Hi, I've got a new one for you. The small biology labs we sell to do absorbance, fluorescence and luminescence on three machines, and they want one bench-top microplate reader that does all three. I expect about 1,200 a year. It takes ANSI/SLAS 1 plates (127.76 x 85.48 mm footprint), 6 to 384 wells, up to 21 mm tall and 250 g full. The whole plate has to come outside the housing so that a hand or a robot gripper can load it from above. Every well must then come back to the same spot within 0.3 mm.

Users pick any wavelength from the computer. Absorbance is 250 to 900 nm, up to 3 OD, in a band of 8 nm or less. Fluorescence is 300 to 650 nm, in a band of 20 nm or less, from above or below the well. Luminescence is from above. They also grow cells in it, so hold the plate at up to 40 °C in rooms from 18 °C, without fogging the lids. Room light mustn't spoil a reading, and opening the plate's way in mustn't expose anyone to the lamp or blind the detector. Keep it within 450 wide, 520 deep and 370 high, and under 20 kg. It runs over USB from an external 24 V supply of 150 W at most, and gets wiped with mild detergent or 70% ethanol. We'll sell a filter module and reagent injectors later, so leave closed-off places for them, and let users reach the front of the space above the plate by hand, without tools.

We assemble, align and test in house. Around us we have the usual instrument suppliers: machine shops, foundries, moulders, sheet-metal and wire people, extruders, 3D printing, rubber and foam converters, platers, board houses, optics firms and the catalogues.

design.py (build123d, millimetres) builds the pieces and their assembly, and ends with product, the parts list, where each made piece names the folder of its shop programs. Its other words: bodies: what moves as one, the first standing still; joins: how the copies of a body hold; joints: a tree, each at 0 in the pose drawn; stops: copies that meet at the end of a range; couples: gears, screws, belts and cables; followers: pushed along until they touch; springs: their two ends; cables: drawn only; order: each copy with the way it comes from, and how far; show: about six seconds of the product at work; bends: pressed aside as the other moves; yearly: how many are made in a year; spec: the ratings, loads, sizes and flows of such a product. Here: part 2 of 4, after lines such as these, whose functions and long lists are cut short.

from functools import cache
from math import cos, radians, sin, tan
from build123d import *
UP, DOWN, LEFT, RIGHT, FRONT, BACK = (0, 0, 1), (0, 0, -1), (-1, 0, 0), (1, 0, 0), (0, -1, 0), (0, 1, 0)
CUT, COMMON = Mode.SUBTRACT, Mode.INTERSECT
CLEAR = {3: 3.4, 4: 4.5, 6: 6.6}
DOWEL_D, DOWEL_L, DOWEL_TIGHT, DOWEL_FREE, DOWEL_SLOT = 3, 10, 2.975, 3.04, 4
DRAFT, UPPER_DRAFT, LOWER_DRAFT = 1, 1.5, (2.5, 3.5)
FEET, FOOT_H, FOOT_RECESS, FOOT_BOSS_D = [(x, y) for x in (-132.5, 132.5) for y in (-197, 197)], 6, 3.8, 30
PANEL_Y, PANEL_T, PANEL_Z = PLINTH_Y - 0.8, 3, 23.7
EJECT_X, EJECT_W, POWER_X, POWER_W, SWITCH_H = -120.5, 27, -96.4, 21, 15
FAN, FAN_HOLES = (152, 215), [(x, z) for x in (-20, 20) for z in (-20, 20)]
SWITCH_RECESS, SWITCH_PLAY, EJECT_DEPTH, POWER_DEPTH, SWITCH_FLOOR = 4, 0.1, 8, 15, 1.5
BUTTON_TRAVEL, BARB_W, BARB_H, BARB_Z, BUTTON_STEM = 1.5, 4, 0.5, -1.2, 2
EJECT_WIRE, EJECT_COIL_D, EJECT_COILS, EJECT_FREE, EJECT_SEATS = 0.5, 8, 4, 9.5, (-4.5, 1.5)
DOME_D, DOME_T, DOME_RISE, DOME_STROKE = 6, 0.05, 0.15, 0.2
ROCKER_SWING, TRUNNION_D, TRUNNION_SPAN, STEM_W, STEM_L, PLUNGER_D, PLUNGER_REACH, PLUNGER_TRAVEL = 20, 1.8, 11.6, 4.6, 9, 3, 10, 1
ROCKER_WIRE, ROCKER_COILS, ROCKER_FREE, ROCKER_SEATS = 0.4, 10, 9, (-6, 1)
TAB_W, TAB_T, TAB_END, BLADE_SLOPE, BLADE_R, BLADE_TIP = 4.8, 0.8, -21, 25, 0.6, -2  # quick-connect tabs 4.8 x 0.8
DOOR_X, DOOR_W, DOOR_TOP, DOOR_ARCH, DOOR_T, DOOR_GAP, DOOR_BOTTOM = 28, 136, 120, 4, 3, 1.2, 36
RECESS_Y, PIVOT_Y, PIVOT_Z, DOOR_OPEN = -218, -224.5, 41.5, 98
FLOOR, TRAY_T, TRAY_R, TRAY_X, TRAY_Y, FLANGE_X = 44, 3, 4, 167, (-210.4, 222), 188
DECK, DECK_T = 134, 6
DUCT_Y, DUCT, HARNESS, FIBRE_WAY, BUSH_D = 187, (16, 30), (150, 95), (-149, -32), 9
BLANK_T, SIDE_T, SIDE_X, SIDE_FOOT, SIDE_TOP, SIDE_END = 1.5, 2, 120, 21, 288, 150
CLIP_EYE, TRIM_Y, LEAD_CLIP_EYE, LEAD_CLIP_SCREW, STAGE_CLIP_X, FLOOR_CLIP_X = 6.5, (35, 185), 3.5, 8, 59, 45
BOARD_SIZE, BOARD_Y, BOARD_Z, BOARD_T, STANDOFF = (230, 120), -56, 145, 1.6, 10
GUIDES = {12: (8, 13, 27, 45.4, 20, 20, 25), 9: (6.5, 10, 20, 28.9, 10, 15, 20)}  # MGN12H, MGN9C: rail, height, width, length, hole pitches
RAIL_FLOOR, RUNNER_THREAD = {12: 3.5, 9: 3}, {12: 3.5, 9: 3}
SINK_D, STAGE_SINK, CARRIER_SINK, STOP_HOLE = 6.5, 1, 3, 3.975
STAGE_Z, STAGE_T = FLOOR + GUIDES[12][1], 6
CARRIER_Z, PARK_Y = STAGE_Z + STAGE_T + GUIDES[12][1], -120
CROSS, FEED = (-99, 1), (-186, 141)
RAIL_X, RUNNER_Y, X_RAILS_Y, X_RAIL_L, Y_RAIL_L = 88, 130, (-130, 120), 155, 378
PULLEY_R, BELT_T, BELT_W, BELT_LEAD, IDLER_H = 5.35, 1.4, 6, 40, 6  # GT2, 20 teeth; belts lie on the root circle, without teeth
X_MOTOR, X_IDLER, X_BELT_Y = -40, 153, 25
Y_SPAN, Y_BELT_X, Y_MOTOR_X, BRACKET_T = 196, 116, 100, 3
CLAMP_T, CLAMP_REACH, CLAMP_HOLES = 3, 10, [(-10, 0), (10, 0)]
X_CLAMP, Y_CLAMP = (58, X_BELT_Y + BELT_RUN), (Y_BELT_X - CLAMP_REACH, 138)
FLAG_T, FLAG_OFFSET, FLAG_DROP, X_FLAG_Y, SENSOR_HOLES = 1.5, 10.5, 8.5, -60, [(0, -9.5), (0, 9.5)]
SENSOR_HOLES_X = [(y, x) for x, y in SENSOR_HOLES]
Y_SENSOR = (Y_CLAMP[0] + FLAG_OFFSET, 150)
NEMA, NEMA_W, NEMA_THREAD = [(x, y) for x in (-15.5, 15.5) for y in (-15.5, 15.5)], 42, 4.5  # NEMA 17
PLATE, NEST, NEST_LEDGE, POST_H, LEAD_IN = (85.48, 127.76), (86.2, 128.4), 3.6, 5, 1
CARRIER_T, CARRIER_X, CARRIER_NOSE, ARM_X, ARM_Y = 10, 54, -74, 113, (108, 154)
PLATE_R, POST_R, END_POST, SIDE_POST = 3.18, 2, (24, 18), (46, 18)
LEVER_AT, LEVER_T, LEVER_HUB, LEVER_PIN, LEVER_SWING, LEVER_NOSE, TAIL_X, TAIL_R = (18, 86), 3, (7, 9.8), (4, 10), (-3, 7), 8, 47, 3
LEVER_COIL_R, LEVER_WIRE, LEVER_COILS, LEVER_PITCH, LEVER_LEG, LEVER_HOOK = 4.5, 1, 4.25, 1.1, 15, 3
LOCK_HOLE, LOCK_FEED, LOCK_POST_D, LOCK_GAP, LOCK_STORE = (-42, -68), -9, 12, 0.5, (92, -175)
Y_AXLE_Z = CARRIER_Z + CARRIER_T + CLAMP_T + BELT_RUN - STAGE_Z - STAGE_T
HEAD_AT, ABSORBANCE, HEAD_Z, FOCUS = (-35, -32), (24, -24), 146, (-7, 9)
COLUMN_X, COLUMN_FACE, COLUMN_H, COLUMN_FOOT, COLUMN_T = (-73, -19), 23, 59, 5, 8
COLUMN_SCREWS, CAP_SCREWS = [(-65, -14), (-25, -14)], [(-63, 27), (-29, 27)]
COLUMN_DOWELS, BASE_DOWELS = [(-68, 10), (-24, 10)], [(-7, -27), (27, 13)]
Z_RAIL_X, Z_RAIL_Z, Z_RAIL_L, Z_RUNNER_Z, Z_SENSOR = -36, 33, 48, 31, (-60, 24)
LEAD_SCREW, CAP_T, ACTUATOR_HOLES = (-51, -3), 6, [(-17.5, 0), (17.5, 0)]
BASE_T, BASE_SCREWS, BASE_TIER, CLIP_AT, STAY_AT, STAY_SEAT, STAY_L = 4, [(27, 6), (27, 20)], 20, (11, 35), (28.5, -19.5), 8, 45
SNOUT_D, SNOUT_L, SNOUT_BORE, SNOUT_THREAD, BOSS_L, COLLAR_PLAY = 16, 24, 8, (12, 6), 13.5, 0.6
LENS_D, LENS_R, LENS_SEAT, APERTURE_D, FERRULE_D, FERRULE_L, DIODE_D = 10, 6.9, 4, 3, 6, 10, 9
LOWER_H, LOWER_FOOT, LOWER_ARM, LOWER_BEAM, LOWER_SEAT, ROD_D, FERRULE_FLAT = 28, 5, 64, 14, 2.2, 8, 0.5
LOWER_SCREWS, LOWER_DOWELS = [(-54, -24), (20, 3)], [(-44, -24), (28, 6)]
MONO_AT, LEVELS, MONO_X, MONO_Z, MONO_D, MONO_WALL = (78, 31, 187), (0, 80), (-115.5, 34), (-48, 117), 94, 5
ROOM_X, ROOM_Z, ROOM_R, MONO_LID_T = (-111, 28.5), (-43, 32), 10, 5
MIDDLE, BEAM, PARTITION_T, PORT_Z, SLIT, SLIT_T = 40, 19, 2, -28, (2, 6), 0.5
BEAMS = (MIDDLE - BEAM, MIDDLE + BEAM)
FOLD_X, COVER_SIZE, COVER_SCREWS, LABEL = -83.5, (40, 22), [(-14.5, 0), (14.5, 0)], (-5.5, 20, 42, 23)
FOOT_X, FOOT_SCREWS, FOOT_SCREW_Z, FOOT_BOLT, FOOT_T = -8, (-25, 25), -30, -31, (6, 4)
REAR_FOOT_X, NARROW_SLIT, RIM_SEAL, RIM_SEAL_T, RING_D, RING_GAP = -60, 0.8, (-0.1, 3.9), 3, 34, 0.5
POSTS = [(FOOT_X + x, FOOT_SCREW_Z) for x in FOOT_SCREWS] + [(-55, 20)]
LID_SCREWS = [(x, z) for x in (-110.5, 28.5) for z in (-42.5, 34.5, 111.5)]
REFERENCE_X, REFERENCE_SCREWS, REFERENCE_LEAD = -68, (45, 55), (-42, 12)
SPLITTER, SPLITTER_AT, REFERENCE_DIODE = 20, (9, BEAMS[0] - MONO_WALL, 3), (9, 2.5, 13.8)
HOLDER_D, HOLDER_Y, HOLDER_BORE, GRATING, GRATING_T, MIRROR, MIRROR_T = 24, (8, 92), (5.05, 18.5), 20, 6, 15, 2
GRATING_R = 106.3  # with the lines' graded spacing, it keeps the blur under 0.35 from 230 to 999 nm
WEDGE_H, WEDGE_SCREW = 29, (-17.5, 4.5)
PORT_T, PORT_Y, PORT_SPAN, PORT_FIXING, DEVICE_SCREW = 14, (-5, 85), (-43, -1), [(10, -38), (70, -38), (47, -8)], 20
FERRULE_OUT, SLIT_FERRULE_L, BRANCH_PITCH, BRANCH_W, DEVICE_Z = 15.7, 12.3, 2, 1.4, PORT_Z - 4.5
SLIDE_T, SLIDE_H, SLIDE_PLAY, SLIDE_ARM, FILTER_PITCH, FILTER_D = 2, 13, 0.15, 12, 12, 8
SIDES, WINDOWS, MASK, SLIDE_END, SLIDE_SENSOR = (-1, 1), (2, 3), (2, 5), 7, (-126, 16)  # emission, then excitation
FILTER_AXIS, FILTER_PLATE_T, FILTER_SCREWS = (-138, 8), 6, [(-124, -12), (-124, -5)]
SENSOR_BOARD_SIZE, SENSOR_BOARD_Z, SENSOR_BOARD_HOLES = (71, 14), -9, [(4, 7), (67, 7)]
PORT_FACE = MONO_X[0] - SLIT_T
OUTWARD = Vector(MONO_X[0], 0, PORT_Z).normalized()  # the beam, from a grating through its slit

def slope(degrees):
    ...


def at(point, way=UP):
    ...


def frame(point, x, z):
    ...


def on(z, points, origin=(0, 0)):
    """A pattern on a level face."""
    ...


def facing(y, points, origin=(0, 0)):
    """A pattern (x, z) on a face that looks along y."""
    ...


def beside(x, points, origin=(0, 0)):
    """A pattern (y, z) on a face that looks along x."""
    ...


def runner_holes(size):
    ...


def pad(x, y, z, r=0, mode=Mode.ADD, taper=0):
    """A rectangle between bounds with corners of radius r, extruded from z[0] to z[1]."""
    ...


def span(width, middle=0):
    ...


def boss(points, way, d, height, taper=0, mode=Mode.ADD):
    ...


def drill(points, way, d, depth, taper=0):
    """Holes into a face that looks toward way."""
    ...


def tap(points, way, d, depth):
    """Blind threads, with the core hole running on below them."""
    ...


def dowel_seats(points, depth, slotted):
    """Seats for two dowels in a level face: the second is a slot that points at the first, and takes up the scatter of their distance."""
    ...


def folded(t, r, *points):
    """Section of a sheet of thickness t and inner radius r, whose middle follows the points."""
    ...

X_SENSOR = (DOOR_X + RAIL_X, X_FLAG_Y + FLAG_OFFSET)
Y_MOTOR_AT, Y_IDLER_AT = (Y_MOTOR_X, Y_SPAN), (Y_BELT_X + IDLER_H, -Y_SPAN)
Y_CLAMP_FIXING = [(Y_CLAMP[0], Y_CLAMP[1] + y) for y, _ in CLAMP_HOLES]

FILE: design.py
@cache
def make_belt_clamp():
    """One of two jaws, which meet at z = 0 and squeeze the belt by 0.3 in their rebates."""
    with BuildPart() as jaw:
        pad(span(28), (-CLAMP_REACH - 3.6, 3.2), (0, CLAMP_T), 1)
        pad(span(30), (-20, -CLAMP_REACH + 3.5), (0, BELT_T / 2 - 0.15), mode=CUT)
        drill(on(CLAMP_T, CLAMP_HOLES), UP, CLEAR[3], CLAMP_T)
    return jaw.part


@cache
def make_flag():
    with BuildPart() as flag:
        with BuildSketch(Plane.YZ):
            add(folded(FLAG_T, FLAG_T, (-4, -FLAG_T / 2), (FLAG_OFFSET, -FLAG_T / 2), (FLAG_OFFSET, -FLAG_DROP)))
        extrude(amount=14.5, both=True)
        drill(on(0, CLAMP_HOLES), UP, CLEAR[3], FLAG_T)
    return flag.part


def nest_posts():
    """Bounds of the eight posts that locate the plate's skirt; the middles of the long sides stay open for a gripper."""
    (x, y), both = (NEST[0] / 2, NEST[1] / 2), (-1, 1)
    ends = [(span(END_POST[1], u * END_POST[0]), span(8, v * (y + 4))) for u in both for v in both]
    return ends + [(span(8, u * (x + 4)), span(SIDE_POST[1], v * SIDE_POST[0])) for u in both for v in both]


@cache
def make_carrier():
    with BuildPart() as carrier:
        with BuildSketch() as outline:
            Polygon((-CARRIER_X, CARRIER_NOSE), (CARRIER_X, CARRIER_NOSE), (CARRIER_X, ARM_Y[0]), (ARM_X, ARM_Y[0]), (ARM_X, ARM_Y[1]),
                    (0, ARM_Y[1]), (-CARRIER_X, ARM_Y[0] - 8), align=None)
            fillet(outline.vertices().sort_by_distance((CARRIER_X, ARM_Y[0], 0))[0], 5.5)
            RectangleRounded(NEST[0] - 2 * NEST_LEDGE, NEST[1] - 2 * NEST_LEDGE, 5.5, mode=CUT)
            with Locations((24, 123)):
                RectangleRounded(48, 36, 6, mode=CUT)
        extrude(amount=CARRIER_T)
        chamfer(carrier.edges().group_by(Axis.Y)[0].sort_by(Axis.Z)[0], LEAD_IN)
        for x, y in nest_posts():
            pad(x, y, (CARRIER_T, CARRIER_T + POST_H), POST_R)
        chamfer(carrier.edges().group_by(Axis.Z)[-1], LEAD_IN)
        pad(span(22, -32), span(12, 86), (4, CARRIER_T), 5.5, CUT)  # pocket for a priming trough
        drill(on(CARRIER_T, [(-LEVER_COIL_R, LEVER_LEG)], LEVER_AT), UP, LEVER_WIRE + 0.5, LEVER_HOOK + 1)
        drill(on(CARRIER_T, [LOCK_HOLE]), UP, CLEAR[4], CARRIER_T)
        drill(on(CARRIER_T, Y_CLAMP_FIXING + [LEVER_AT]), UP, 3, CARRIER_T)
        drill(on(CARRIER_T, runner_holes(12), (RAIL_X, RUNNER_Y)), UP, CLEAR[3], CARRIER_T)
        drill(on(CARRIER_T, runner_holes(12), (RAIL_X, RUNNER_Y)), UP, SINK_D, CARRIER_SINK)
    return carrier.part


PLATE_AT = ((PLATE[0] - NEST[0]) / 2, (PLATE[1] - NEST[1]) / 2)  # pressed into the front left corner


@cache
def make_clamp_lever():
    """Its nose presses the plate's rear right corner along the diagonal. In the last 6 of the way out, its tail meets the chamber's
    front wall and draws the nose back by 4; over an empty nest, its front edge rests on a post. The origin is the pivot."""
    shut, wide = map(radians, LEVER_SWING)
    diagonal, across = Vector(1, 1).normalized(), Vector(-1, 1).normalized() * LEVER_NOSE / 2
    nose = Vector(PLATE_AT) + Vector(PLATE) / 2 - Vector(PLATE_R, PLATE_R) + diagonal * PLATE_R - Vector(LEVER_AT)
    post = Vector(END_POST[0] + END_POST[1] / 2 - POST_R, NEST[1] / 2 + 8 - POST_R) - Vector(LEVER_AT)
    front, wall = post.Y * cos(shut) - post.X * sin(shut) + POST_R, TRAY_Y[0] + TRAY_T - PARK_Y - FEED[0] - LEVER_AT[1]
    tail, left, heel = (wall + TAIL_R - TAIL_X * sin(wide)) / cos(wide), nose + across, nose - across + diagonal * 13
    with BuildPart() as lever:
        with BuildSketch() as outline:
            Polygon((-6, -5), (5, front), (left.X + front - left.Y, front), left, nose - across, heel, (heel.X, tail - 0.5), (TAIL_X, tail - 0.5),
                    (TAIL_X, tail + TAIL_R), (heel.X, tail + 8), (20, 6), (-6, 6), align=None)
            with Locations((TAIL_X, tail)):
                Circle(TAIL_R)
            fillet([outline.vertices().sort_by_distance(p)[0] for p in ((-6, -5), (-6, 6), heel, (heel.X, tail - 0.5), (heel.X, tail + 8), (20, 6))], 2)
        extrude(amount=LEVER_T)
        boss([(0, 0, LEVER_T)], UP, LEVER_HUB[0], LEVER_HUB[1] - LEVER_T, DRAFT / 2)
        drill([(0, 0, 0)], DOWN, LEVER_PIN[0] + 0.35, LEVER_HUB[1], DRAFT / 2)
        drill([(LEVER_LEG, -LEVER_COIL_R, 0)], DOWN, LEVER_WIRE + 0.5, LEVER_T)
    return lever.part


LEVER_WIRES = (LEVER_T + LEVER_WIRE / 2, LEVER_T + LEVER_WIRE / 2 + LEVER_COILS * LEVER_PITCH)
LEVER_TIPS = (LEVER_LEG, -LEVER_COIL_R, LEVER_WIRES[0] - LEVER_HOOK), (-LEVER_COIL_R, LEVER_LEG, -LEVER_HOOK)


@cache
def make_clamp_spring():
    """Preloaded torsion spring round the lever's hub; its legs hook into lever and carrier, and give 2.3 N at the nose. Opening winds it up."""
    with BuildPart() as spring:
        with BuildSketch(Plane.XY.offset(LEVER_T)):
            Circle(LEVER_COIL_R + LEVER_WIRE / 2)
            Circle(LEVER_COIL_R - LEVER_WIRE / 2, mode=CUT)
        extrude(amount=LEVER_COILS * LEVER_PITCH + LEVER_WIRE)
        for tip, z, root in zip(LEVER_TIPS, LEVER_WIRES, ((0, -LEVER_COIL_R), (-LEVER_COIL_R, 0))):
            with BuildLine() as leg:
                FilletPolyline(tip, (*tip[:2], z), (*root, z), radius=1.5 * LEVER_WIRE)
            with BuildSketch(Plane(tip)):
                Circle(LEVER_WIRE / 2 - 0.01)
            sweep(path=leg.line)
    return spring.part


# Read heads
Z_RUNNER_FIXING = [(Z_RAIL_X + x, Z_RUNNER_Z + z) for z, x in runner_holes(9)]
HEAD_BACK, HEAD_PLATE, HEAD_H, ARM_T = COLUMN_FACE - GUIDES[9][1], 5.5, 32, 5.5


@cache
def make_column(slotted=True):
    with BuildPart() as column:
        with BuildSketch(Plane.YZ.offset(COLUMN_X[0])) as outline:
            back = COLUMN_FACE + COLUMN_T
            Polygon((-20, 0), (back, 0), (back, COLUMN_H), (COLUMN_FACE, COLUMN_H), (COLUMN_FACE, COLUMN_FOOT), (-20, COLUMN_FOOT), align=None)
        extrude(amount=COLUMN_X[1] - COLUMN_X[0])
        drill(on(COLUMN_FOOT, COLUMN_SCREWS), UP, CLEAR[4], COLUMN_FOOT)
        dowel_seats(on(COLUMN_FOOT, COLUMN_DOWELS), COLUMN_FOOT, slotted)
        tap(on(COLUMN_H, CAP_SCREWS), UP, 3, 8)
        holes = facing(COLUMN_FACE, [(0, -10), (0, 10)], (Z_RAIL_X, Z_RAIL_Z)) + facing(COLUMN_FACE, SENSOR_HOLES_X, Z_SENSOR)
        drill(holes, FRONT, 3, COLUMN_T)
    return column.part


@cache
def make_motor_plate():
    with BuildPart() as plate:
        with BuildSketch() as outline:
            with Locations((sum(COLUMN_X) / 2, (COLUMN_FACE + COLUMN_T - 18) / 2)):
                Rectangle(COLUMN_X[1] - COLUMN_X[0] + 2, COLUMN_FACE + COLUMN_T + 18)
            with Locations((sum(COLUMN_X) / 2, -18)):
                RectangleRounded(30, 11, 1)
        extrude(amount=CAP_T)
        drill(on(CAP_T, [LEAD_SCREW]), UP, 11, CAP_T)
        drill(on(CAP_T, ACTUATOR_HOLES, LEAD_SCREW), UP, 3, CAP_T)
        drill(on(CAP_T, CAP_SCREWS), UP, CLEAR[3], CAP_T)
    return plate.part


def ferrule_seat(point, way, side, reach):
    """A seat for a fibre ferrule, with the thread for its set screw."""
    drill([point], way, FERRULE_D + 0.1, FERRULE_L)
    boss([Vector(point) - Vector(way) * FERRULE_L / 2], side, 3, reach, mode=CUT)


@cache
def make_read_head():
    """Body, the plate that bolts to the runner, the arm for the lead screw and the fin for the home sensor."""
    fin = Z_SENSOR[0]
    with BuildPart() as head:
        with BuildSketch() as outline:
            Polygon((fin - 1, -9), (-16, -9), (-16, -12), (16, -12), (16, HEAD_BACK), (-49, HEAD_BACK), (-49, 6), (fin + 1, 6),
                    (fin + 1, COLUMN_FACE - 4), (fin - 1, COLUMN_FACE - 4), align=None)
            fillet(outline.vertices().filter_by_position(Axis.Y, 5, 7), 3.2)
            fillet(outline.vertices().sort_by_distance((-16, -9, 0))[0], 2.9)
        extrude(amount=ARM_T)
        with BuildSketch() as outline:
            Polygon((-16, -12), (16, -12), (16, HEAD_BACK), (-49, HEAD_BACK), (-49, HEAD_BACK - HEAD_PLATE), (-16, HEAD_BACK - HEAD_PLATE), align=None)
            fillet(outline.vertices().sort_by_distance((-16, HEAD_BACK - HEAD_PLATE, 0))[0], 5.5)
        extrude(amount=HEAD_H)
        pad((-49, -24), (HEAD_BACK - HEAD_PLATE, HEAD_BACK), (HEAD_H, DECK + COLUMN_H - HEAD_Z - FOCUS[1]))
        boss([(0, 0, 0)], DOWN, SNOUT_D, BOSS_L)  # as thick as the lens tube, so that the light collar stays filled at any focus
        tap([(0, 0, -BOSS_L)], DOWN, 12, 8)
        drill([(0, 0, HEAD_H)], UP, 5, HEAD_H + BOSS_L)
        ferrule_seat((0, 0, HEAD_H), UP, FRONT, 12)
        drill(on(ARM_T, [LEAD_SCREW]), UP, 3, ARM_T)
        drill(facing(HEAD_BACK, Z_RUNNER_FIXING, (0, DECK - HEAD_Z)), BACK, CLEAR[3], HEAD_PLATE)
    return head.part


@cache
def make_optics_base():
    """Light collar round the top head, and the fixed mount of the absorbance lens and fibre."""
    x, y = ABSORBANCE
    with BuildPart() as base:
        pad((-13, x + 9), (y - 9, 26), (0, BASE_T), 6)
        pad((CLIP_AT[0] - 6, x + 9), span(18, y), (BASE_T, BASE_TIER), 6)
        pad(span(10, CLIP_AT[0]), (y + 0.5, y + 6.5), (BASE_TIER, CLIP_AT[1] + 5), 1)
        drill([(0, 0, BASE_T)], UP, SNOUT_D + 2 * COLLAR_PLAY, BASE_T)
        drill(on(BASE_T, BASE_DOWELS), UP, DOWEL_FREE, BASE_T)
        drill(on(BASE_TIER, [STAY_AT]), UP, DOWEL_D + 0.1, STAY_SEAT)
        tap([(x, y, 0)], DOWN, 12, 7)
        drill([(x, y, BASE_TIER)], UP, 5, BASE_TIER)
        ferrule_seat((x, y, BASE_TIER + 1), UP, RIGHT, 9)
        drill([(CLIP_AT[0], y + 0.5, CLIP_AT[1])], FRONT, 3, 6)
        drill(on(BASE_T, BASE_SCREWS), UP, CLEAR[3], BASE_T)
    return base.part


@cache
def make_lens_tube():
    """M12 x 1 above the shoulder at z = 0, the lens seat at the lower end."""
    with BuildPart() as tube:
        with BuildSketch(Plane.XZ):
            seat, bore, r, top = LENS_D / 2 + 0.05, SNOUT_BORE / 2, SNOUT_THREAD[0] / 2, SNOUT_THREAD[1]
            Polygon((bore, top), (r - 0.7, top), (r, top - 0.7), (r, 2), (r - 0.7, 2), (r - 0.7, 0), (SNOUT_D / 2, 0), (SNOUT_D / 2, 0.5 - SNOUT_L),
                    (SNOUT_D / 2 - 0.5, -SNOUT_L), (seat, -SNOUT_L), (seat, LENS_SEAT - SNOUT_L), (bore, LENS_SEAT - SNOUT_L), align=None)
        revolve(axis=Axis.Z)
    return tube.part


@cache
def make_aperture_stop():
    """Narrows the absorbance beam, so that it clears the walls of a 384-well plate."""
    with BuildPart() as stop:
        boss([(0, 0, 0)], UP, LENS_D - 0.2, SLIT_T)
        drill([(0, 0, 0)], DOWN, APERTURE_D, SLIT_T)
    return stop.part


@cache
def make_lower_optics():
    """Under the plate: the absorbance lens and photodiode, and the bottom-read lens, which images its fibre on the well's floor by way of a
    mirror. The fibre lies level, 64.5 from the lens. Both lenses are cemented flat side up, flush with the top, so that they wipe clean."""
    (x, y), half = ABSORBANCE, 10
    corner = half * slope(22.5)
    with BuildPart() as block:
        pad((-LOWER_ARM, x + half), (y - half - 2, half + 2), (0, LOWER_FOOT), 2)
        with BuildSketch() as outline:
            Polygon((-LOWER_ARM, -half), (-corner, -half), (x - corner, y - half), (x + half, y - half), (x + half, y + corner), (corner, half),
                    (-LOWER_ARM, half), align=None)
            fillet(outline.vertices().sort_by_distance((-corner, -half, 0))[0], 6.5)
        extrude(amount=LOWER_H)
        drill(on(LOWER_H, [(0, 0), ABSORBANCE]), UP, LENS_D + 0.1, LOWER_SEAT)
        drill(on(LOWER_H, [(0, 0), ABSORBANCE]), UP, ROD_D + 0.1, LOWER_H)
        drill(on(0, [ABSORBANCE]), DOWN, DIODE_D + 0.1, 12)
        drill([(-LOWER_ARM, 0, LOWER_BEAM)], LEFT, FERRULE_D + 0.1, LOWER_ARM)
        boss([(FERRULE_L / 2 - LOWER_ARM, 0, LOWER_BEAM)], UP, 3, LOWER_H, mode=CUT)
        drill(on(LOWER_FOOT, LOWER_SCREWS), UP, CLEAR[3], LOWER_FOOT)
        drill(on(LOWER_FOOT, LOWER_DOWELS), UP, DOWEL_TIGHT, LOWER_FOOT)
    return block.part


# Monochromators
def mono_plane(y):
    """Sketch plane across the housing, with x and z as in the product; it looks to the front."""
    return Plane.XZ.offset(-y)


def handed(side, y):
    """The emission tier's ports and slide are the excitation tier's, mirrored about the partition."""
    return MIDDLE + side * (y - MIDDLE)


def port_fixing(side):
    return [(handed(side, y), z) for y, z in PORT_FIXING]


def chamber(inset):
    with BuildSketch() as outline:
        with Locations((sum(ROOM_X) / 2, sum(ROOM_Z) / 2)):
            RectangleRounded(ROOM_X[1] - ROOM_X[0] - 2 * inset, ROOM_Z[1] - ROOM_Z[0] - 2 * inset, ROOM_R - inset)
    return outline.sketch


def mono_outline(left=0):
    with BuildSketch() as outline:
        with Locations(((MONO_X[0] - left + MONO_X[1]) / 2, sum(MONO_Z) / 2)):
            RectangleRounded(MONO_X[1] - MONO_X[0] + left, MONO_Z[1] - MONO_Z[0], 3)
    return outline.sketch


@cache
def mono_casting(stock=1.5):
    """Two chambers, one above the other, open to the rear; the rear and left faces have machining stock."""
    grow = stock * slope(DRAFT)
    with BuildPart() as casting:
        with BuildSketch(mono_plane(MONO_D + stock)):
            add(mono_outline(stock + 1.5))
            offset(amount=grow)
        extrude(amount=MONO_D + stock, taper=DRAFT)
        with BuildSketch(mono_plane(MONO_D + stock)):
            with Locations(*[(0, z) for z in LEVELS]):
                add(chamber(-grow))
        extrude(amount=MONO_D + stock - MONO_WALL, taper=DRAFT, mode=CUT)
        fillet(casting.edges().filter_by_position(Axis.Y, MONO_WALL - 0.1, MONO_WALL + 0.1), 1.5)
        for z in LEVELS:
            boss(facing(MIDDLE - PARTITION_T / 2, POSTS, (0, z)), FRONT, 8.5, MIDDLE - MONO_WALL, -DRAFT)
            with BuildSketch(mono_plane(0)):
                with Locations((FOLD_X, z)):
                    RectangleRounded(18, 12, 3)
            extrude(amount=-MONO_WALL, taper=3 * DRAFT, mode=CUT)
        with BuildSketch(mono_plane(0)):
            with Locations(LABEL[:2]):
                RectangleRounded(*LABEL[2:], 5)
        extrude(amount=-0.8, taper=10, mode=CUT)
    return casting.part


@cache
def make_mono_housing():
    with BuildPart() as housing:
        add(mono_casting())
        split(bisect_by=mono_plane(MONO_D))
        split(bisect_by=Plane.YZ.offset(MONO_X[0]))
        tap(facing(MONO_D, LID_SCREWS), BACK, 3, 8)
        tap(facing(0, POSTS[:2]), FRONT, 4, 9)
        for z, side in zip(LEVELS, SIDES):
            tap(facing(MIDDLE - PARTITION_T / 2, POSTS, (0, z)), BACK, 3, 7)
            drill(facing(0, COVER_SCREWS, (FOLD_X, z)), FRONT, 3, MONO_WALL)
            drill(beside(MONO_X[0], [(y, PORT_Z) for y in BEAMS], (0, z)), LEFT, 7, 8)
            drill(beside(MONO_X[0], port_fixing(side), (0, z)), LEFT, 3, 11)
        reference = facing(0, [(REFERENCE_X, z) for z in REFERENCE_SCREWS])
        drill(reference, FRONT, 6, 3)
        drill(reference, FRONT, CLEAR[3], MONO_WALL)
        drill(on(MONO_Z[1], [REFERENCE_LEAD]), UP, DIODE_D + 0.1, 8)
    return housing.part


@cache
def make_mono_lid():
    with BuildPart() as lid:
        with BuildSketch(mono_plane(0)):
            add(mono_outline())
        extrude(amount=-MONO_LID_T)
        drill(facing(0, LID_SCREWS), FRONT, CLEAR[3], MONO_LID_T)
        drill(facing(0, [(REAR_FOOT_X + x, FOOT_SCREW_Z) for x in FOOT_SCREWS]), FRONT, 4, MONO_LID_T)
        for z in LEVELS:
            drill([(0, 0, z)], FRONT, 22.3, MONO_LID_T)
            drill(facing(0, NEMA, (0, z)), FRONT, CLEAR[3], MONO_LID_T)
    return lid.part


@cache
def make_mono_foot():
    """The origin lies on the deck, under the face that bolts to the housing."""
    height = MONO_AT[2] + FOOT_SCREW_Z - DECK
    with BuildPart() as foot:
        with BuildSketch() as outline:
            Rectangle(66, 41, align=(Align.CENTER, Align.MAX))
            chamfer(outline.vertices().group_by(Axis.Y)[0], 16)
        extrude(amount=FOOT_T[1])
        pad(span(66), (-FOOT_T[0], 0), (0, height + 8))
        drill([(0, FOOT_BOLT, FOOT_T[1])], UP, CLEAR[6], FOOT_T[1])
        drill(facing(0, [(x, height) for x in FOOT_SCREWS]), BACK, CLEAR[4], FOOT_T[0])
    return foot.part


WEDGE_FIXING = [(FOLD_X + WEDGE_SCREW[0], side * WEDGE_SCREW[1]) for side in (1, -1)]


@cache
def make_partition():
    """Parts the two stages of a monochromator, and carries the intermediate slit."""
    with BuildPart() as plate:
        with BuildSketch(mono_plane(0)):
            add(chamber(1.8))
            Circle(HOLDER_D / 2 + 0.8, mode=CUT)
            with Locations((FOLD_X, 0)):
                Rectangle(SLIT[1], SLIT[0], mode=CUT)
            with Locations(*POSTS, *WEDGE_FIXING):
                Circle(CLEAR[3] / 2, mode=CUT)
        extrude(amount=PARTITION_T / 2, both=True)
    return plate.part


@cache
def make_partition_seal():
    """Black foam frame on the partition's rim, drawn free; the chamber's drafted wall squeezes it by a quarter as it goes in."""
    with BuildPart() as seal:
        with BuildSketch():
            add(chamber(RIM_SEAL[0]))
            add(chamber(RIM_SEAL[1]), mode=CUT)
        extrude(amount=RIM_SEAL_T)
    return seal.part


@cache
def make_baffle_ring():
    """Turns with the grating holder, and laps the partition's hole without touching."""
    return make_round((RING_D, 0, PARTITION_T), bore=HOLDER_D + 0.2)


@cache
def make_narrow_slit():
    """On the excitation partition. With it, the width of each fibre branch sets its band: 6.5 nm for absorbance, 14 to 16 for fluorescence."""
    with BuildPart() as foil:
        pad(span(12), span(10), (0, SLIT_T), 1)
        pad(span(SLIT[1]), span(NARROW_SLIT), (0, SLIT_T), mode=CUT)
    return foil.part


MIRROR_Y = BEAM - PARTITION_T / 2


@cache
def make_mirror_wedge():
    """Stands on the partition at y = 0 and holds a fold mirror at 45 degrees over the slit; two are screwed back to back."""
    seat = MIRROR_Y + MIRROR_T / cos(radians(45))
    with BuildPart() as wedge:
        with BuildSketch() as outline:
            Polygon((-22, 0), (-10, 0), (-10, seat - 10), (WEDGE_H - 2 - seat, WEDGE_H - 2), (WEDGE_H - 2 - seat, WEDGE_H), (-22, WEDGE_H), align=None)
            fillet(outline.vertices().sort_by_distance((-10, seat - 10, 0))[0], 5.5)
        extrude(amount=8.5, both=True)
        drill([(WEDGE_SCREW[0], WEDGE_H, WEDGE_SCREW[1])], BACK, CLEAR[3], WEDGE_H)
        tap([(WEDGE_SCREW[0], 0, -WEDGE_SCREW[1])], FRONT, 3, 10)
    return wedge.part


HOLDER_SCREW_Y = HOLDER_Y[1] - 7


@cache
def make_grating_holder():
    """Two flats put both gratings' faces on the axis, so that the two stages turn as one; the second grating is tuned to the first before its cement is cured."""
    with BuildPart() as holder:
        boss([(0, HOLDER_Y[0], 0)], BACK, HOLDER_D, HOLDER_Y[1] - HOLDER_Y[0])
        for y in BEAMS:
            pad((-HOLDER_D, GRATING_T), span(GRATING + 1, y), span(2 * HOLDER_D), mode=CUT)
        drill([(0, HOLDER_Y[1], 0)], BACK, *HOLDER_BORE)
        drill([(0, HOLDER_Y[1], 0)], BACK, HOLDER_BORE[0] - 0.25, HOLDER_BORE[1] + 1)
        boss([(0, HOLDER_SCREW_Y, 0)], LEFT, 3, HOLDER_D / 2, mode=CUT)
    return holder.part


@cache
def make_reference_mount():
    """A splitter on the shelf turns a part of the outgoing beam on to the lamp reference photodiode; the origin lies between the screws."""
    x, (_, back, z), shelf = (-5, 17), REFERENCE_DIODE, SPLITTER_AT[2]
    with BuildPart() as mount:
        pad(x, (0, 25), (-9, shelf))
        pad(x, (0, back + 6), (shelf, 8.5))
        pad(x, (back, back + 6), (shelf, z + 6.7))
        with BuildSketch(Plane(Pos(*SPLITTER_AT) * Rot(Z=45))):
            Polygon((-2, 1), (10, 1), (4, 7), align=None)
        extrude(amount=3)
        tap([(0, 0, -5)], FRONT, 3, 7)
        drill([(0, 0, 5)], FRONT, 3, back + 6)
        drill([REFERENCE_DIODE], FRONT, DIODE_D + 0.1, 6)
    return mount.part


@cache
def make_slit_plate():
    with BuildPart() as plate:
        pad((-SLIT_T, 0), PORT_Y, PORT_SPAN)
        for y in BEAMS:
            pad((-SLIT_T, 0), span(SLIT[1], y), span(SLIT[0], PORT_Z), mode=CUT)
        drill(beside(0, PORT_FIXING), RIGHT, CLEAR[3], SLIT_T)
    return plate.part


def on_beam(y, out):
    """A point of a port block, so far outside the slit at y."""
    return Vector(SLIT_T / 2, y, PORT_Z) + OUTWARD * out


def windows(count):
    return [(k - (count - 1) / 2) * FILTER_PITCH for k in range(count)]


def slide_travel(count):
    return windows(count)[-1] + BRANCH_PITCH + 0.3


def port_block(tier):
    """Takes a slit ferrule at one slit, both bores lean with the beam.
    The filter slide runs in the channel, and the ends of its arm's slot are its stops."""
    (fibre, device), count, (u, v) = BEAMS, WINDOWS[tier], SENSOR_BOARD_HOLES[tier]
    screw, travel = on_beam(PORT_Y[0], FERRULE_OUT - FERRULE_L / 2), slide_travel(count)
    with BuildPart() as block:
        pad((-PORT_T, 0), PORT_Y, PORT_SPAN)
        drill(beside(-PORT_T, PORT_FIXING), LEFT, 6, 4)
        drill(beside(-PORT_T, PORT_FIXING), LEFT, CLEAR[3], PORT_T)
        drill([on_beam(device, PORT_T + 4)], OUTWARD, 8, PORT_T + 7)
        tap([(-PORT_T, device + y, DEVICE_Z) for y in (-DEVICE_SCREW, DEVICE_SCREW)], LEFT, 3, 7)
        drill([on_beam(fibre, PORT_T + 4)], OUTWARD, FERRULE_D + 0.1, PORT_T + 7)
        drill([screw], FRONT, 3, fibre - PORT_Y[0])
        drill([screw], FRONT, CLEAR[3], fibre - PORT_Y[0] - 12)
        with BuildSketch(Plane.YZ):
            with Locations((MIDDLE, PORT_Z)):
                RectangleRounded(2 * (BEAM + windows(count)[-1] + SLIDE_END + travel + 0.5), SLIDE_H + 0.5, 3.2)
            with Locations((fibre, PORT_Z)):
                Rectangle(SLIDE_ARM + 2 * travel, 40, align=(Align.CENTER, Align.MIN))
        extrude(amount=-SLIDE_T - 2 * SLIDE_PLAY, mode=CUT)
        tap(facing(PORT_Y[0], FILTER_SCREWS, (-PORT_FACE, 0)), FRONT, 3, 7)
        tap([(-PORT_T, handed(SIDES[tier], PORT_Y[0] + v), SENSOR_BOARD_Z + u - LEVELS[tier])], LEFT, 3, 6)
    return block.part


@cache
def make_emission_port():
    return port_block(0).mirror(mono_plane(MIDDLE))


@cache
def make_excitation_port():
    return port_block(1)

def filter_slide(count):
    """Order-sorting windows pass the slit of the lamp or photomultiplier; each has its mask at the fibres' slit, where the origin lies.
    A mask uncovers one branch of the ferrule, and a step of BRANCH_PITCH the next: so the slide also chooses top read, absorbance or bottom read."""
    reach, height = FILTER_AXIS[0] - PORT_FACE + SLIDE_T / 2 + SLIDE_PLAY, FILTER_AXIS[1] - PORT_Z
    tab, flag = SLIDE_ARM / 2, SLIDE_SENSOR[1] - PORT_Z
    with BuildPart() as slide:
        with BuildSketch(Plane.YZ):
            with Locations((BEAM, 0)):
                RectangleRounded(2 * (BEAM + windows(count)[-1] + SLIDE_END), SLIDE_H, 3)
            Rectangle(SLIDE_ARM, height - 8, align=(Align.CENTER, Align.MIN))
            with Locations((-SLIDE_ARM / 4, height - 8)):
                Rectangle(SLIDE_ARM / 2, 3, align=(Align.CENTER, Align.MIN))
            with GridLocations(FILTER_PITCH, 0, count, 1):
                Rectangle(*MASK, mode=CUT)
                with Locations((2 * BEAM, 0)):
                    Circle(FILTER_D / 2 + 0.1, mode=CUT)
        extrude(amount=SLIDE_T / 2, both=True)
        with BuildSketch(Plane.XY.offset(height - 5)):  # the tab takes the lead screw
            add(folded(SLIDE_T, SLIDE_T, (0, -tab), (0, tab), (reach - 6, tab)))
        extrude(amount=10)
        with BuildSketch(Plane.YZ.offset(SLIDE_SENSOR[0] - FILTER_AXIS[0] + reach)):  # the flag enters the home sensor at the end of the travel
            add(folded(SLIDE_T, SLIDE_T, (tab, height), (tab, flag), (PORT_Y[0] - BEAMS[0] + slide_travel(count) + 5, flag)))
        extrude(amount=3.5, both=True)
        drill([(reach, SLIDE_ARM, height)], BACK, 3, SLIDE_ARM)
    return slide.part


@cache
def make_emission_slide():
    """An open window and a long-pass filter; between them it shuts off the fibres."""
    return filter_slide(WINDOWS[0]).mirror(Plane.XZ)


@cache
def make_filter_slide():
    """An open window between two long-pass filters, ahead of the lamp reference."""
    return filter_slide(WINDOWS[1])


@cache
def make_filter_plate():
    """Carries a slide's stepper and home sensor on the end of its port block; the origin lies on the lead screw."""
    with BuildPart() as plate:
        with BuildSketch(mono_plane(0)) as outline:
            with Locations((3, 0)):
                Rectangle(38, 50)
            chamfer(outline.vertices(), 3)
        extrude(amount=FILTER_PLATE_T)
        drill([(0, 0, 0)], BACK, 11, FILTER_PLATE_T)
        drill(facing(0, [(z, x) for x, z in ACTUATOR_HOLES]), BACK, 3, FILTER_PLATE_T)
        drill(facing(0, FILTER_SCREWS, (-FILTER_AXIS[0], -FILTER_AXIS[1])), BACK, CLEAR[3], FILTER_PLATE_T)
        drill(facing(0, SENSOR_HOLES, (SLIDE_SENSOR[0] - FILTER_AXIS[0], SLIDE_SENSOR[1] - FILTER_AXIS[1])), BACK, 3, FILTER_PLATE_T)
    return plate.part


# Bought parts
HEADS = {"ISO4762": {3: (5.5, 3), 4: (7, 4), 6: (10, 6)}, "ISO7045": {3: (5.6, 2.4), 4: (8, 3.1)}, "ISO7380": {3: (5.7, 1.65), 4: (7.6, 2.2)},
         "TAPPING": {2.9: (5.5, 2.4), 3.9: (7.4, 3)}}


@cache
def make_screw(standard, d, length):
    with BuildPart() as screw:
        boss([(0, 0, 0)], DOWN, d, length)
        across, high = HEADS[standard][d] if standard in HEADS else (d, 0)
        if high:
            boss([(0, 0, 0)], UP, across, high)
            fillet(screw.edges().sort_by(Axis.Z)[-1], high * (0.1 if standard == "ISO4762" else 0.6))
        with BuildSketch(Plane.XY.offset(high)):
            if standard in ("ISO7045", "TAPPING"):
                Rectangle(0.9 * d, 0.2 * d)
                Rectangle(0.2 * d, 0.9 * d)
            else:
                RegularPolygon(d * (0.45 if standard == "ISO4762" else 0.3), 6)
        extrude(amount=-max(high / 2, 1), mode=CUT)
    return screw.part


@cache
def make_round(*steps, bore=0):
    """A turned shape from steps (diameter, z from, z to)."""
    with BuildPart() as part:
        for d, z0, z1 in steps:
            boss([(0, 0, z0)], UP, d, z1 - z0)
        if bore:
            Cylinder(bore / 2, 200, mode=CUT)
    return part.part


@cache
def make_foot():
    with BuildPart() as foot:
        boss([(0, 0, 0)], DOWN, 19, FOOT_H, 12)
        fillet(foot.edges().sort_by(Axis.Z)[0], 1.5)
        drill([(0, 0, -FOOT_H)], DOWN, 9, FOOT_RECESS)
        drill([(0, 0, 0)], UP, 4.2, FOOT_H)
    return foot.part


@cache
def make_panel_unit(width, depth, recess):
    """A snap-in switch or socket body; the panel's face is z = 0."""
    with BuildPart() as unit:
        pad(span(width), span(SWITCH_H), (0, 1.5), 1)
        pad(span(width - 2), span(SWITCH_H - 2.2), (-depth, 0))
        with BuildSketch(Plane.XZ):
            Polygon(*[(side * (width / 2 - x), z - PANEL_T) for side in (1, -1) for x, z in ((1, -3), (0.5, -0.3), (1, -0.3))[::side]], align=None)
        extrude(amount=2, both=True)
        pad(span(width - 4), span(SWITCH_H - 5), (-recess, 1.5), mode=CUT)
    return unit.part


DOME_Z, LEAN = SWITCH_FLOOR - EJECT_DEPTH, Rot(Y=-ROCKER_SWING / 2)
NOSE, STEM_CORNER = ((LEAN * Pos(x, 0, -z)).position for x, z in ((0, PLUNGER_REACH), (STEM_W / 2, STEM_L)))  # switched off
TAB_X = (-NOSE.X - (PLUNGER_D + TAB_T) / 2, STEM_CORNER.X - TAB_T / 2)  # fixed contact, contact blade


@cache
def make_eject_switch():
    with BuildPart() as switch:
        add(make_panel_unit(EJECT_W, EJECT_DEPTH, SWITCH_RECESS))
        pad(span(BARB_W + 2 * SWITCH_PLAY), span(SWITCH_H), (-SWITCH_RECESS, BARB_Z), mode=CUT)
        drill([(0, 0, 0)], UP, EJECT_COIL_D + 4 * SWITCH_PLAY, -EJECT_SEATS[0])
        drill([(0, 0, 0)], UP, DOME_D + SWITCH_PLAY, -DOME_Z)
        drill([(0, 0, DOME_Z)], UP, DOME_D - 1, DOME_STROKE - DOME_RISE)
    return switch.part


@cache
def make_button():
    """Two barbs keep it in against its return spring; its stem snaps the dome through at the end of the stroke."""
    back, side = BUTTON_TRAVEL - SWITCH_RECESS, (SWITCH_H - 5.1) / 2
    with BuildPart() as button:
        pad(span(EJECT_W - 4.1), (-side, side), (back, 3), 1)
        with BuildSketch(Plane.YZ):
            Polygon((-side, back), (side, back), (side + BARB_H, BARB_Z), (-side - BARB_H, BARB_Z), align=None)
        extrude(amount=BARB_W / 2, both=True)
        drill([(0, 0, back)], DOWN, EJECT_COIL_D + 4 * SWITCH_PLAY, EJECT_SEATS[1] - back)
        add(make_round((BUTTON_STEM, DOME_Z + DOME_RISE + DOME_T + BUTTON_TRAVEL - DOME_STROKE, EJECT_SEATS[1])))
    return button.part


@cache
def make_snap_dome():
    """Snapped through, it bridges two contacts in the switch's floor."""
    with BuildPart() as dome:  # without those contacts and the film that keeps it on its seat
        with BuildSketch(Plane.XZ):
            with BuildLine():
                arcs = [TangentArc((0, z + DOME_RISE), (DOME_D / 2, z), tangent=(1, 0)) for z in (0, DOME_T)]
                for end in (0, 1):
                    Line(arcs[0] @ end, arcs[1] @ end)
            make_face()
        revolve(axis=Axis.Z)
    return dome.part


@cache
def make_power_switch():
    """Switched off, the rocker's stem rests on the right wall of the well."""
    with BuildPart() as switch:
        add(make_panel_unit(POWER_W, POWER_DEPTH, SWITCH_RECESS))
        pad((TAB_X[0] - TAB_T / 2, STEM_CORNER.X), span(TAB_W + 1), (SWITCH_FLOOR - POWER_DEPTH, 0), mode=CUT)
        for x in TAB_X:
            pad(span(TAB_T, x), span(TAB_W), (-POWER_DEPTH, SWITCH_FLOOR - POWER_DEPTH), mode=CUT)
        Cylinder((TRUNNION_D + SWITCH_PLAY) / 2, TRUNNION_SPAN + 2 * SWITCH_PLAY, rotation=(90, 0, 0), mode=CUT)
    return switch.part


@cache
def make_rocker():
    with BuildPart() as rocker:
        with BuildSketch(Plane.XZ):
            Circle(POWER_W / 2 - 2.05)
            Polygon((-10, -3), (0, -3), (10, 0), (10, 5), (0, 2.5), (-10, 2), align=None, mode=COMMON)
        extrude(amount=SWITCH_H / 2 - 2.55, both=True)
        Cylinder(TRUNNION_D / 2, TRUNNION_SPAN, rotation=(90, 0, 0))
        with Locations(LEAN * Pos(0, 0, -STEM_L / 2)):
            Box(STEM_W, STEM_W, STEM_L)
        add(LEAN * make_round((PLUNGER_D + SWITCH_PLAY, -STEM_L, ROCKER_SEATS[1])), mode=CUT)
    return rocker.part


@cache
def make_plunger():
    """Silvered and greased; it snaps over the blade's ridge and, switched on, bridges blade and fixed contact."""
    with BuildPart() as plunger:
        add(make_round((PLUNGER_D, -PLUNGER_REACH, ROCKER_SEATS[0])))
        with Locations((0, 0, -PLUNGER_REACH)):
            Sphere(PLUNGER_D / 2)
    return plunger.part


@cache
def make_contact_blade():
    ridge = NOSE.Z + NOSE.X * slope(BLADE_SLOPE) - (PLUNGER_D + TAB_T) / 2 / cos(radians(BLADE_SLOPE))
    with BuildPart() as blade:
        with BuildSketch(Plane.XZ):
            add(folded(TAB_T, BLADE_R, *[(x, ridge - abs(x) * slope(BLADE_SLOPE)) for x in (BLADE_TIP, 0, TAB_X[1])], (TAB_X[1], TAB_END)))
        extrude(amount=TAB_W / 2, both=True)
    return blade.part


@cache
def make_fixed_contact():
    with BuildPart() as contact:
        pad(span(TAB_T, TAB_X[0]), span(TAB_W), (TAB_END, NOSE.Z + TAB_T))
    return contact.part


@cache
def make_nut(d, across, height):
    with BuildPart() as nut:
        with BuildSketch():
            RegularPolygon(across / 2, 6, major_radius=False)
            Circle(d / 2, mode=CUT)
        extrude(amount=height)
    return nut.part


@cache
def make_cable_clip():
    with BuildPart() as clip:
        pad(span(16), span(16), (-1, 0), 2)
        boss([(-3, 0, -CLIP_EYE)], RIGHT, 12, 6)
        drill([(3, 0, -CLIP_EYE)], RIGHT, 10, 6)
    return clip.part


@cache
def make_lead_clip():
    with BuildPart() as clip:
        pad(span(8), (0, LEAD_CLIP_SCREW + 4), (0, 1))
        boss([(-4, 0, LEAD_CLIP_EYE + 0.05)], RIGHT, 2 * LEAD_CLIP_EYE, 8)
        drill([(4, 0, LEAD_CLIP_EYE + 0.05)], RIGHT, 4.6, 8)
        drill([(0, LEAD_CLIP_SCREW, 1)], UP, 3.3, 1)
    return clip.part


@cache
def make_duct_trim():
    with BuildPart() as trim:
        height = (-DECK_T - TRAY_T, 0)
        pad(span(2 * DUCT[0]), span(DUCT[1]), height, 4)
        pad(span(2 * DUCT[0] - 2), span(DUCT[1] - 2), height, 3, CUT)
        split(bisect_by=Plane.YZ, keep=Keep.BOTTOM)
    return trim.part


@cache
def make_door_switch():
    with BuildPart() as switch:
        pad(span(23), span(6), (0, 6), 1)
    return switch.part


@cache
def make_ferrule(length=FERRULE_L):
    """The set screw's flat keys it. A slit ferrule ends in three fibre branches side by side; the middle one, for absorbance, is a narrow line."""
    with BuildPart() as ferrule:
        add(make_round((FERRULE_D, -length, 0), (8, 0, 4)))
        pad((FERRULE_D / 2 - FERRULE_FLAT, FERRULE_D), span(FERRULE_D), span(5, -FERRULE_L / 2), mode=CUT)
        for k in (-1, 0, 1) if length == SLIT_FERRULE_L else ():
            pad(span(BRANCH_W, k * BRANCH_PITCH), span(SLIT[0] if k else NARROW_SLIT), (-length, 0.1 - length), mode=CUT)
    return ferrule.part


@cache
def make_rod_mirror():
    with BuildPart() as rod:
        boss([(0, 0, 0)], UP, ROD_D, LOWER_H)
        split(bisect_by=Plane((0, 0, LOWER_BEAM), z_dir=(1, 0, -1)))
    return rod.part


@cache
def make_edge_trim():
    with BuildPart() as trim:
        pad(span(SIDE_T + 3), TRIM_Y, (-5, 2))
        fillet(trim.edges().filter_by(Axis.Y).group_by(Axis.Z)[-1], 1.5)
        pad(span(SIDE_T), TRIM_Y, (-5, 0), mode=CUT)
    return trim.part


@cache
def make_rail(size, length):
    high, pitch = GUIDES[size][0], GUIDES[size][6]
    with BuildPart() as rail:
        pad(span(length), span(size), (0, high))
        for side in (-1, 1):
            pad(span(length), span(2, side * size / 2), span(2, high - 2.3), mode=CUT)
        count = round(length / pitch)
        holes = [((k - (count - 1) / 2) * pitch, 0, high) for k in range(count)]
        drill(holes, UP, 6, high - RAIL_FLOOR[size])
        drill(holes, UP, 3.5, high)
    return rail.part


@cache
def make_runner(size):
    rail, high, width, length = GUIDES[size][:4]
    with BuildPart() as runner:
        pad(span(length), span(width), (size / 4, high))
        pad(span(length), span(size + 0.06), (0, rail + 0.5), mode=CUT)
        for side in (-1, 1):
            pad(span(length), span(1.9, side * size / 2), span(1.94, rail - 2.3))
        drill(on(high, runner_holes(size)), UP, 3, RUNNER_THREAD[size])
    return runner.part


@cache
def make_stepper(encoder=False):
    with BuildPart() as motor:
        with BuildSketch() as outline:
            Rectangle(NEMA_W, NEMA_W)
            chamfer(outline.vertices(), 4)
        extrude(amount=-23)
        boss([(0, 0, 0)], UP, 22, 2)
        drill(on(0, NEMA), UP, 3, NEMA_THREAD)
        drill([(0, 0, 2)], UP, 5.04, 20)
        if encoder:
            boss([(0, 0, -23)], DOWN, 32, 12)
    return motor.part


@cache
def make_stepper_shaft():
    with BuildPart() as shaft:
        boss([(0, 0, -17.9)], UP, 5, 41.9)
        pad((2, 3), span(5), (4, 24), mode=CUT)
    return shaft.part


@cache
def make_pulley():
    with BuildPart() as pulley:
        add(make_round((16, -4.5, -3.5), (2 * PULLEY_R, -3.5, 3.5), (16, 3.5, 11.5), bore=5))
        boss([(0, 0, 7.5)], RIGHT, 3, 8, mode=CUT)
    return pulley.part


@cache
def make_belt(centres):
    with BuildPart() as belt:
        with BuildSketch():
            SlotCenterToCenter(centres, 2 * (PULLEY_R + BELT_T))
            SlotCenterToCenter(centres, 2 * PULLEY_R, mode=CUT)
        extrude(amount=BELT_W / 2, both=True)
    return belt.part


@cache
def make_sensor():
    with BuildPart() as sensor:
        pad(span(6), span(25), (0, 3), 2)
        pad(span(6), span(13), (3, 9.5))
        pad(span(6), span(5), (3, 9.5), mode=CUT)
        drill(on(3, SENSOR_HOLES), UP, 3.2, 3)
    return sensor.part


@cache
def make_linear_stepper():
    with BuildPart() as motor:
        with BuildSketch():
            SlotOverall(42, 9)
        extrude(amount=1)
        add(make_round((10, -4, 0), (26, 0, 14), (12, 14, 21)))
        drill([(0, 0, 21)], UP, 3.54, 25)
        drill(on(1, ACTUATOR_HOLES), UP, 3.3, 1)
    return motor.part


@cache
def make_lens():
    with BuildPart() as lens:
        Cylinder(LENS_D / 2, 3.5, align=(Align.CENTER, Align.CENTER, Align.MIN))
        with Locations((0, 0, 3.5 - LENS_R)):
            Sphere(LENS_R, rotation=(0, 90, 0), mode=COMMON)
    return lens.part


@cache
def make_grating():
    with BuildPart() as grating:
        pad((-0.6, GRATING_T), span(GRATING), span(GRATING))
        with Locations((-GRATING_R, 0, 0)):
            Sphere(GRATING_R, rotation=(0, 0, 90), mode=CUT)
    return grating.part


@cache
def make_mirror(size=MIRROR, t=MIRROR_T):
    with BuildPart() as mirror:
        pad(span(size), (0, t), span(size))
    return mirror.part


@cache
def make_device(lamp):
    """The flash lamp or the photomultiplier, on a flange whose face is z = 0."""
    with BuildPart() as unit:
        pad(span(48), span(24), (0, 3), 3)
        pad(span(32), span(32), (3, 59), 2) if lamp else boss([(0, -14.5, 18)], BACK, 32, 87)
        drill([(0, 0, 0)], DOWN, 8, 2)
        drill([(x, 0, 3) for x in (-DEVICE_SCREW, DEVICE_SCREW)], UP, CLEAR[3], 3)
    return unit.part


@cache
def make_fibre_clip():
    reach = ABSORBANCE[0] - CLIP_AT[0]
    with BuildPart() as clip:
        pad((-4.5, reach), (-1, 0), span(9))
        boss([(reach, -0.5, -4.5)], UP, 7.4, 9)
        drill([(reach, -0.5, 4.5)], UP, 5.4, 9)
        drill([(0, 0, 0)], BACK, 3.3, 1)
    return clip.part


@cache
def make_fan():
    with BuildPart() as fan:
        pad(span(50), span(50), (0, 15), 4)
        drill([(0, 0, 15)], UP, 47, 15)
        boss([(0, 0, 0)], UP, 22, 14)
        with PolarLocations(17, 7):
            with Locations((0, 0, 7)):
                Box(14, 13, 1, rotation=(50, 0, 0))
        drill(on(15, FAN_HOLES), UP, 3.1, 15)
    return fan.part


@cache
def make_microplate():
    """ANSI/SLAS 96 wells at a pitch of 9."""
    with BuildPart() as plate:
        pad(span(PLATE[0]), span(PLATE[1]), (0, 2.41), PLATE_R)
        pad(span(81.3), span(123.5), (2.41, 14.35), 2)
        pad(span(78), span(120), (0, 2.2), 2, CUT)
        with Locations((0, 0, 14.35)), GridLocations(9, 9, 8, 12):
            Hole(3.4, 10.9)
    return plate.part


# Places
def row(base, points, way=UP):
    return [base * at(p, way) for p in points]


HOME = Location()
STAGE, CARRIER = Pos(DOOR_X, 0, STAGE_Z), Pos(DOOR_X, PARK_Y, CARRIER_Z)
OPTICS, HEAD, LOWER = Pos(*HEAD_AT, DECK), Pos(*HEAD_AT, HEAD_Z), Pos(*HEAD_AT, FLOOR)
MONO = Pos(*MONO_AT)
TIERS = EMISSION, EXCITATION = [MONO * Pos(0, 0, z) for z in LEVELS]
PIVOT = Pos(DOOR_X, PIVOT_Y, PIVOT_Z)
MOTOR_BRACKET, IDLER_BRACKET = STAGE * Pos(*Y_MOTOR_AT, STAGE_T), STAGE * Pos(*Y_IDLER_AT, STAGE_T)
X_BELT_Z = FLOOR + IDLER_H
MOTORS = [Pos(X_MOTOR, X_BELT_Y, FLOOR - TRAY_T), MOTOR_BRACKET * frame((0, 0, Y_AXLE_Z), UP, RIGHT),
          *[tier * frame((0, MONO_D + MONO_LID_T, 0), LEFT, FRONT) for tier in TIERS]]
PULLEYS = [Pos(X_MOTOR, X_BELT_Y, X_BELT_Z), MOTOR_BRACKET * frame((Y_BELT_X - Y_MOTOR_X, 0, Y_AXLE_Z), UP, LEFT)]
IDLERS = [Pos(X_IDLER, X_BELT_Y, FLOOR), IDLER_BRACKET * at((0, 0, Y_AXLE_Z), LEFT)]
CLAMPS = [STAGE * frame((*X_CLAMP, STAGE_T / 2), RIGHT, FRONT), CARRIER * frame((*Y_CLAMP, CARRIER_T + CLAMP_T), BACK, UP)]
SENSORS = [Pos(*X_SENSOR, FLOOR), STAGE * frame((*Y_SENSOR, STAGE_T), BACK, UP), OPTICS * frame((Z_SENSOR[0], COLUMN_FACE, Z_SENSOR[1]), UP, FRONT),
           *[tier * frame((SLIDE_SENSOR[0], handed(side, PORT_Y[0]), SLIDE_SENSOR[1]), RIGHT, (0, side, 0)) for tier, side in zip(TIERS, SIDES)]]
PORT_ENDS = [(tier, side, handed(side, PORT_Y[0] - FILTER_PLATE_T), (0, -side, 0)) for tier, side in zip(TIERS, SIDES)]  # the filter plates' outer faces
FILTER_PLATES = [tier * Pos(FILTER_AXIS[0], y + FILTER_PLATE_T * (side > 0), FILTER_AXIS[1]) for tier, side, y, _ in PORT_ENDS]
SLIDES = [tier * Pos(PORT_FACE - SLIDE_T / 2 - SLIDE_PLAY, handed(side, BEAMS[0]), PORT_Z) for tier, side in zip(TIERS, SIDES)]
ACTUATORS = [OPTICS * Pos(*LEAD_SCREW, COLUMN_H + CAP_T), *[tier * frame((FILTER_AXIS[0], y, FILTER_AXIS[1]), UP, way) for tier, _, y, way in PORT_ENDS]]
FILTER_SPINDLES = [tier * at((FILTER_AXIS[0], handed(side, BEAMS[0] + SLIDE_ARM / 2 - SLIDE_T / 2), FILTER_AXIS[1]), way) for tier, side, _, way in PORT_ENDS]
SENSOR_BOARD = MONO * frame((PORT_FACE - PORT_T, PORT_Y[0], SENSOR_BOARD_Z), UP, LEFT)
SNOUTS = [HEAD * Pos(0, 0, -BOSS_L), OPTICS * Pos(*ABSORBANCE, 0)]
WEDGES = [tier * Pos(FOLD_X, MIDDLE, 0) * Rot(X=turn) * Pos(0, PARTITION_T / 2, 0) for tier in TIERS for turn in (0, 180)]
REFERENCE = MONO * Pos(REFERENCE_X, MONO_WALL, sum(REFERENCE_SCREWS) / 2)
DEVICES = [tier * frame((PORT_FACE - PORT_T, y, DEVICE_Z), FRONT, LEFT) for tier, y in zip(TIERS, BEAMS)]
FERRULES = [HEAD * frame((0, 0, HEAD_H), FRONT, UP), OPTICS * Pos(*ABSORBANCE, BASE_TIER + 1), LOWER * frame((-LOWER_ARM, 0, LOWER_BEAM), UP, LEFT),
            *[tier * Pos(PORT_FACE, 0, 0) * frame(on_beam(handed(side, BEAMS[0]), FERRULE_OUT), way, OUTWARD) for tier, side, _, way in PORT_ENDS]]
MONO_FEET = [Pos(MONO_AT[0] + x, MONO_AT[1] + y, DECK) * Rot(Z=turn) for x, y, turn in ((FOOT_X, 0, 0), (REAR_FOOT_X, MONO_D + MONO_LID_T, 180))]
WINDOW_COVERS = [tier * frame((FOLD_X, 0, 0), RIGHT, FRONT) for tier in TIERS]
BOARD = frame((SIDE_X - SIDE_T / 2 + STANDOFF, BOARD_Y, BOARD_Z), BACK, RIGHT)
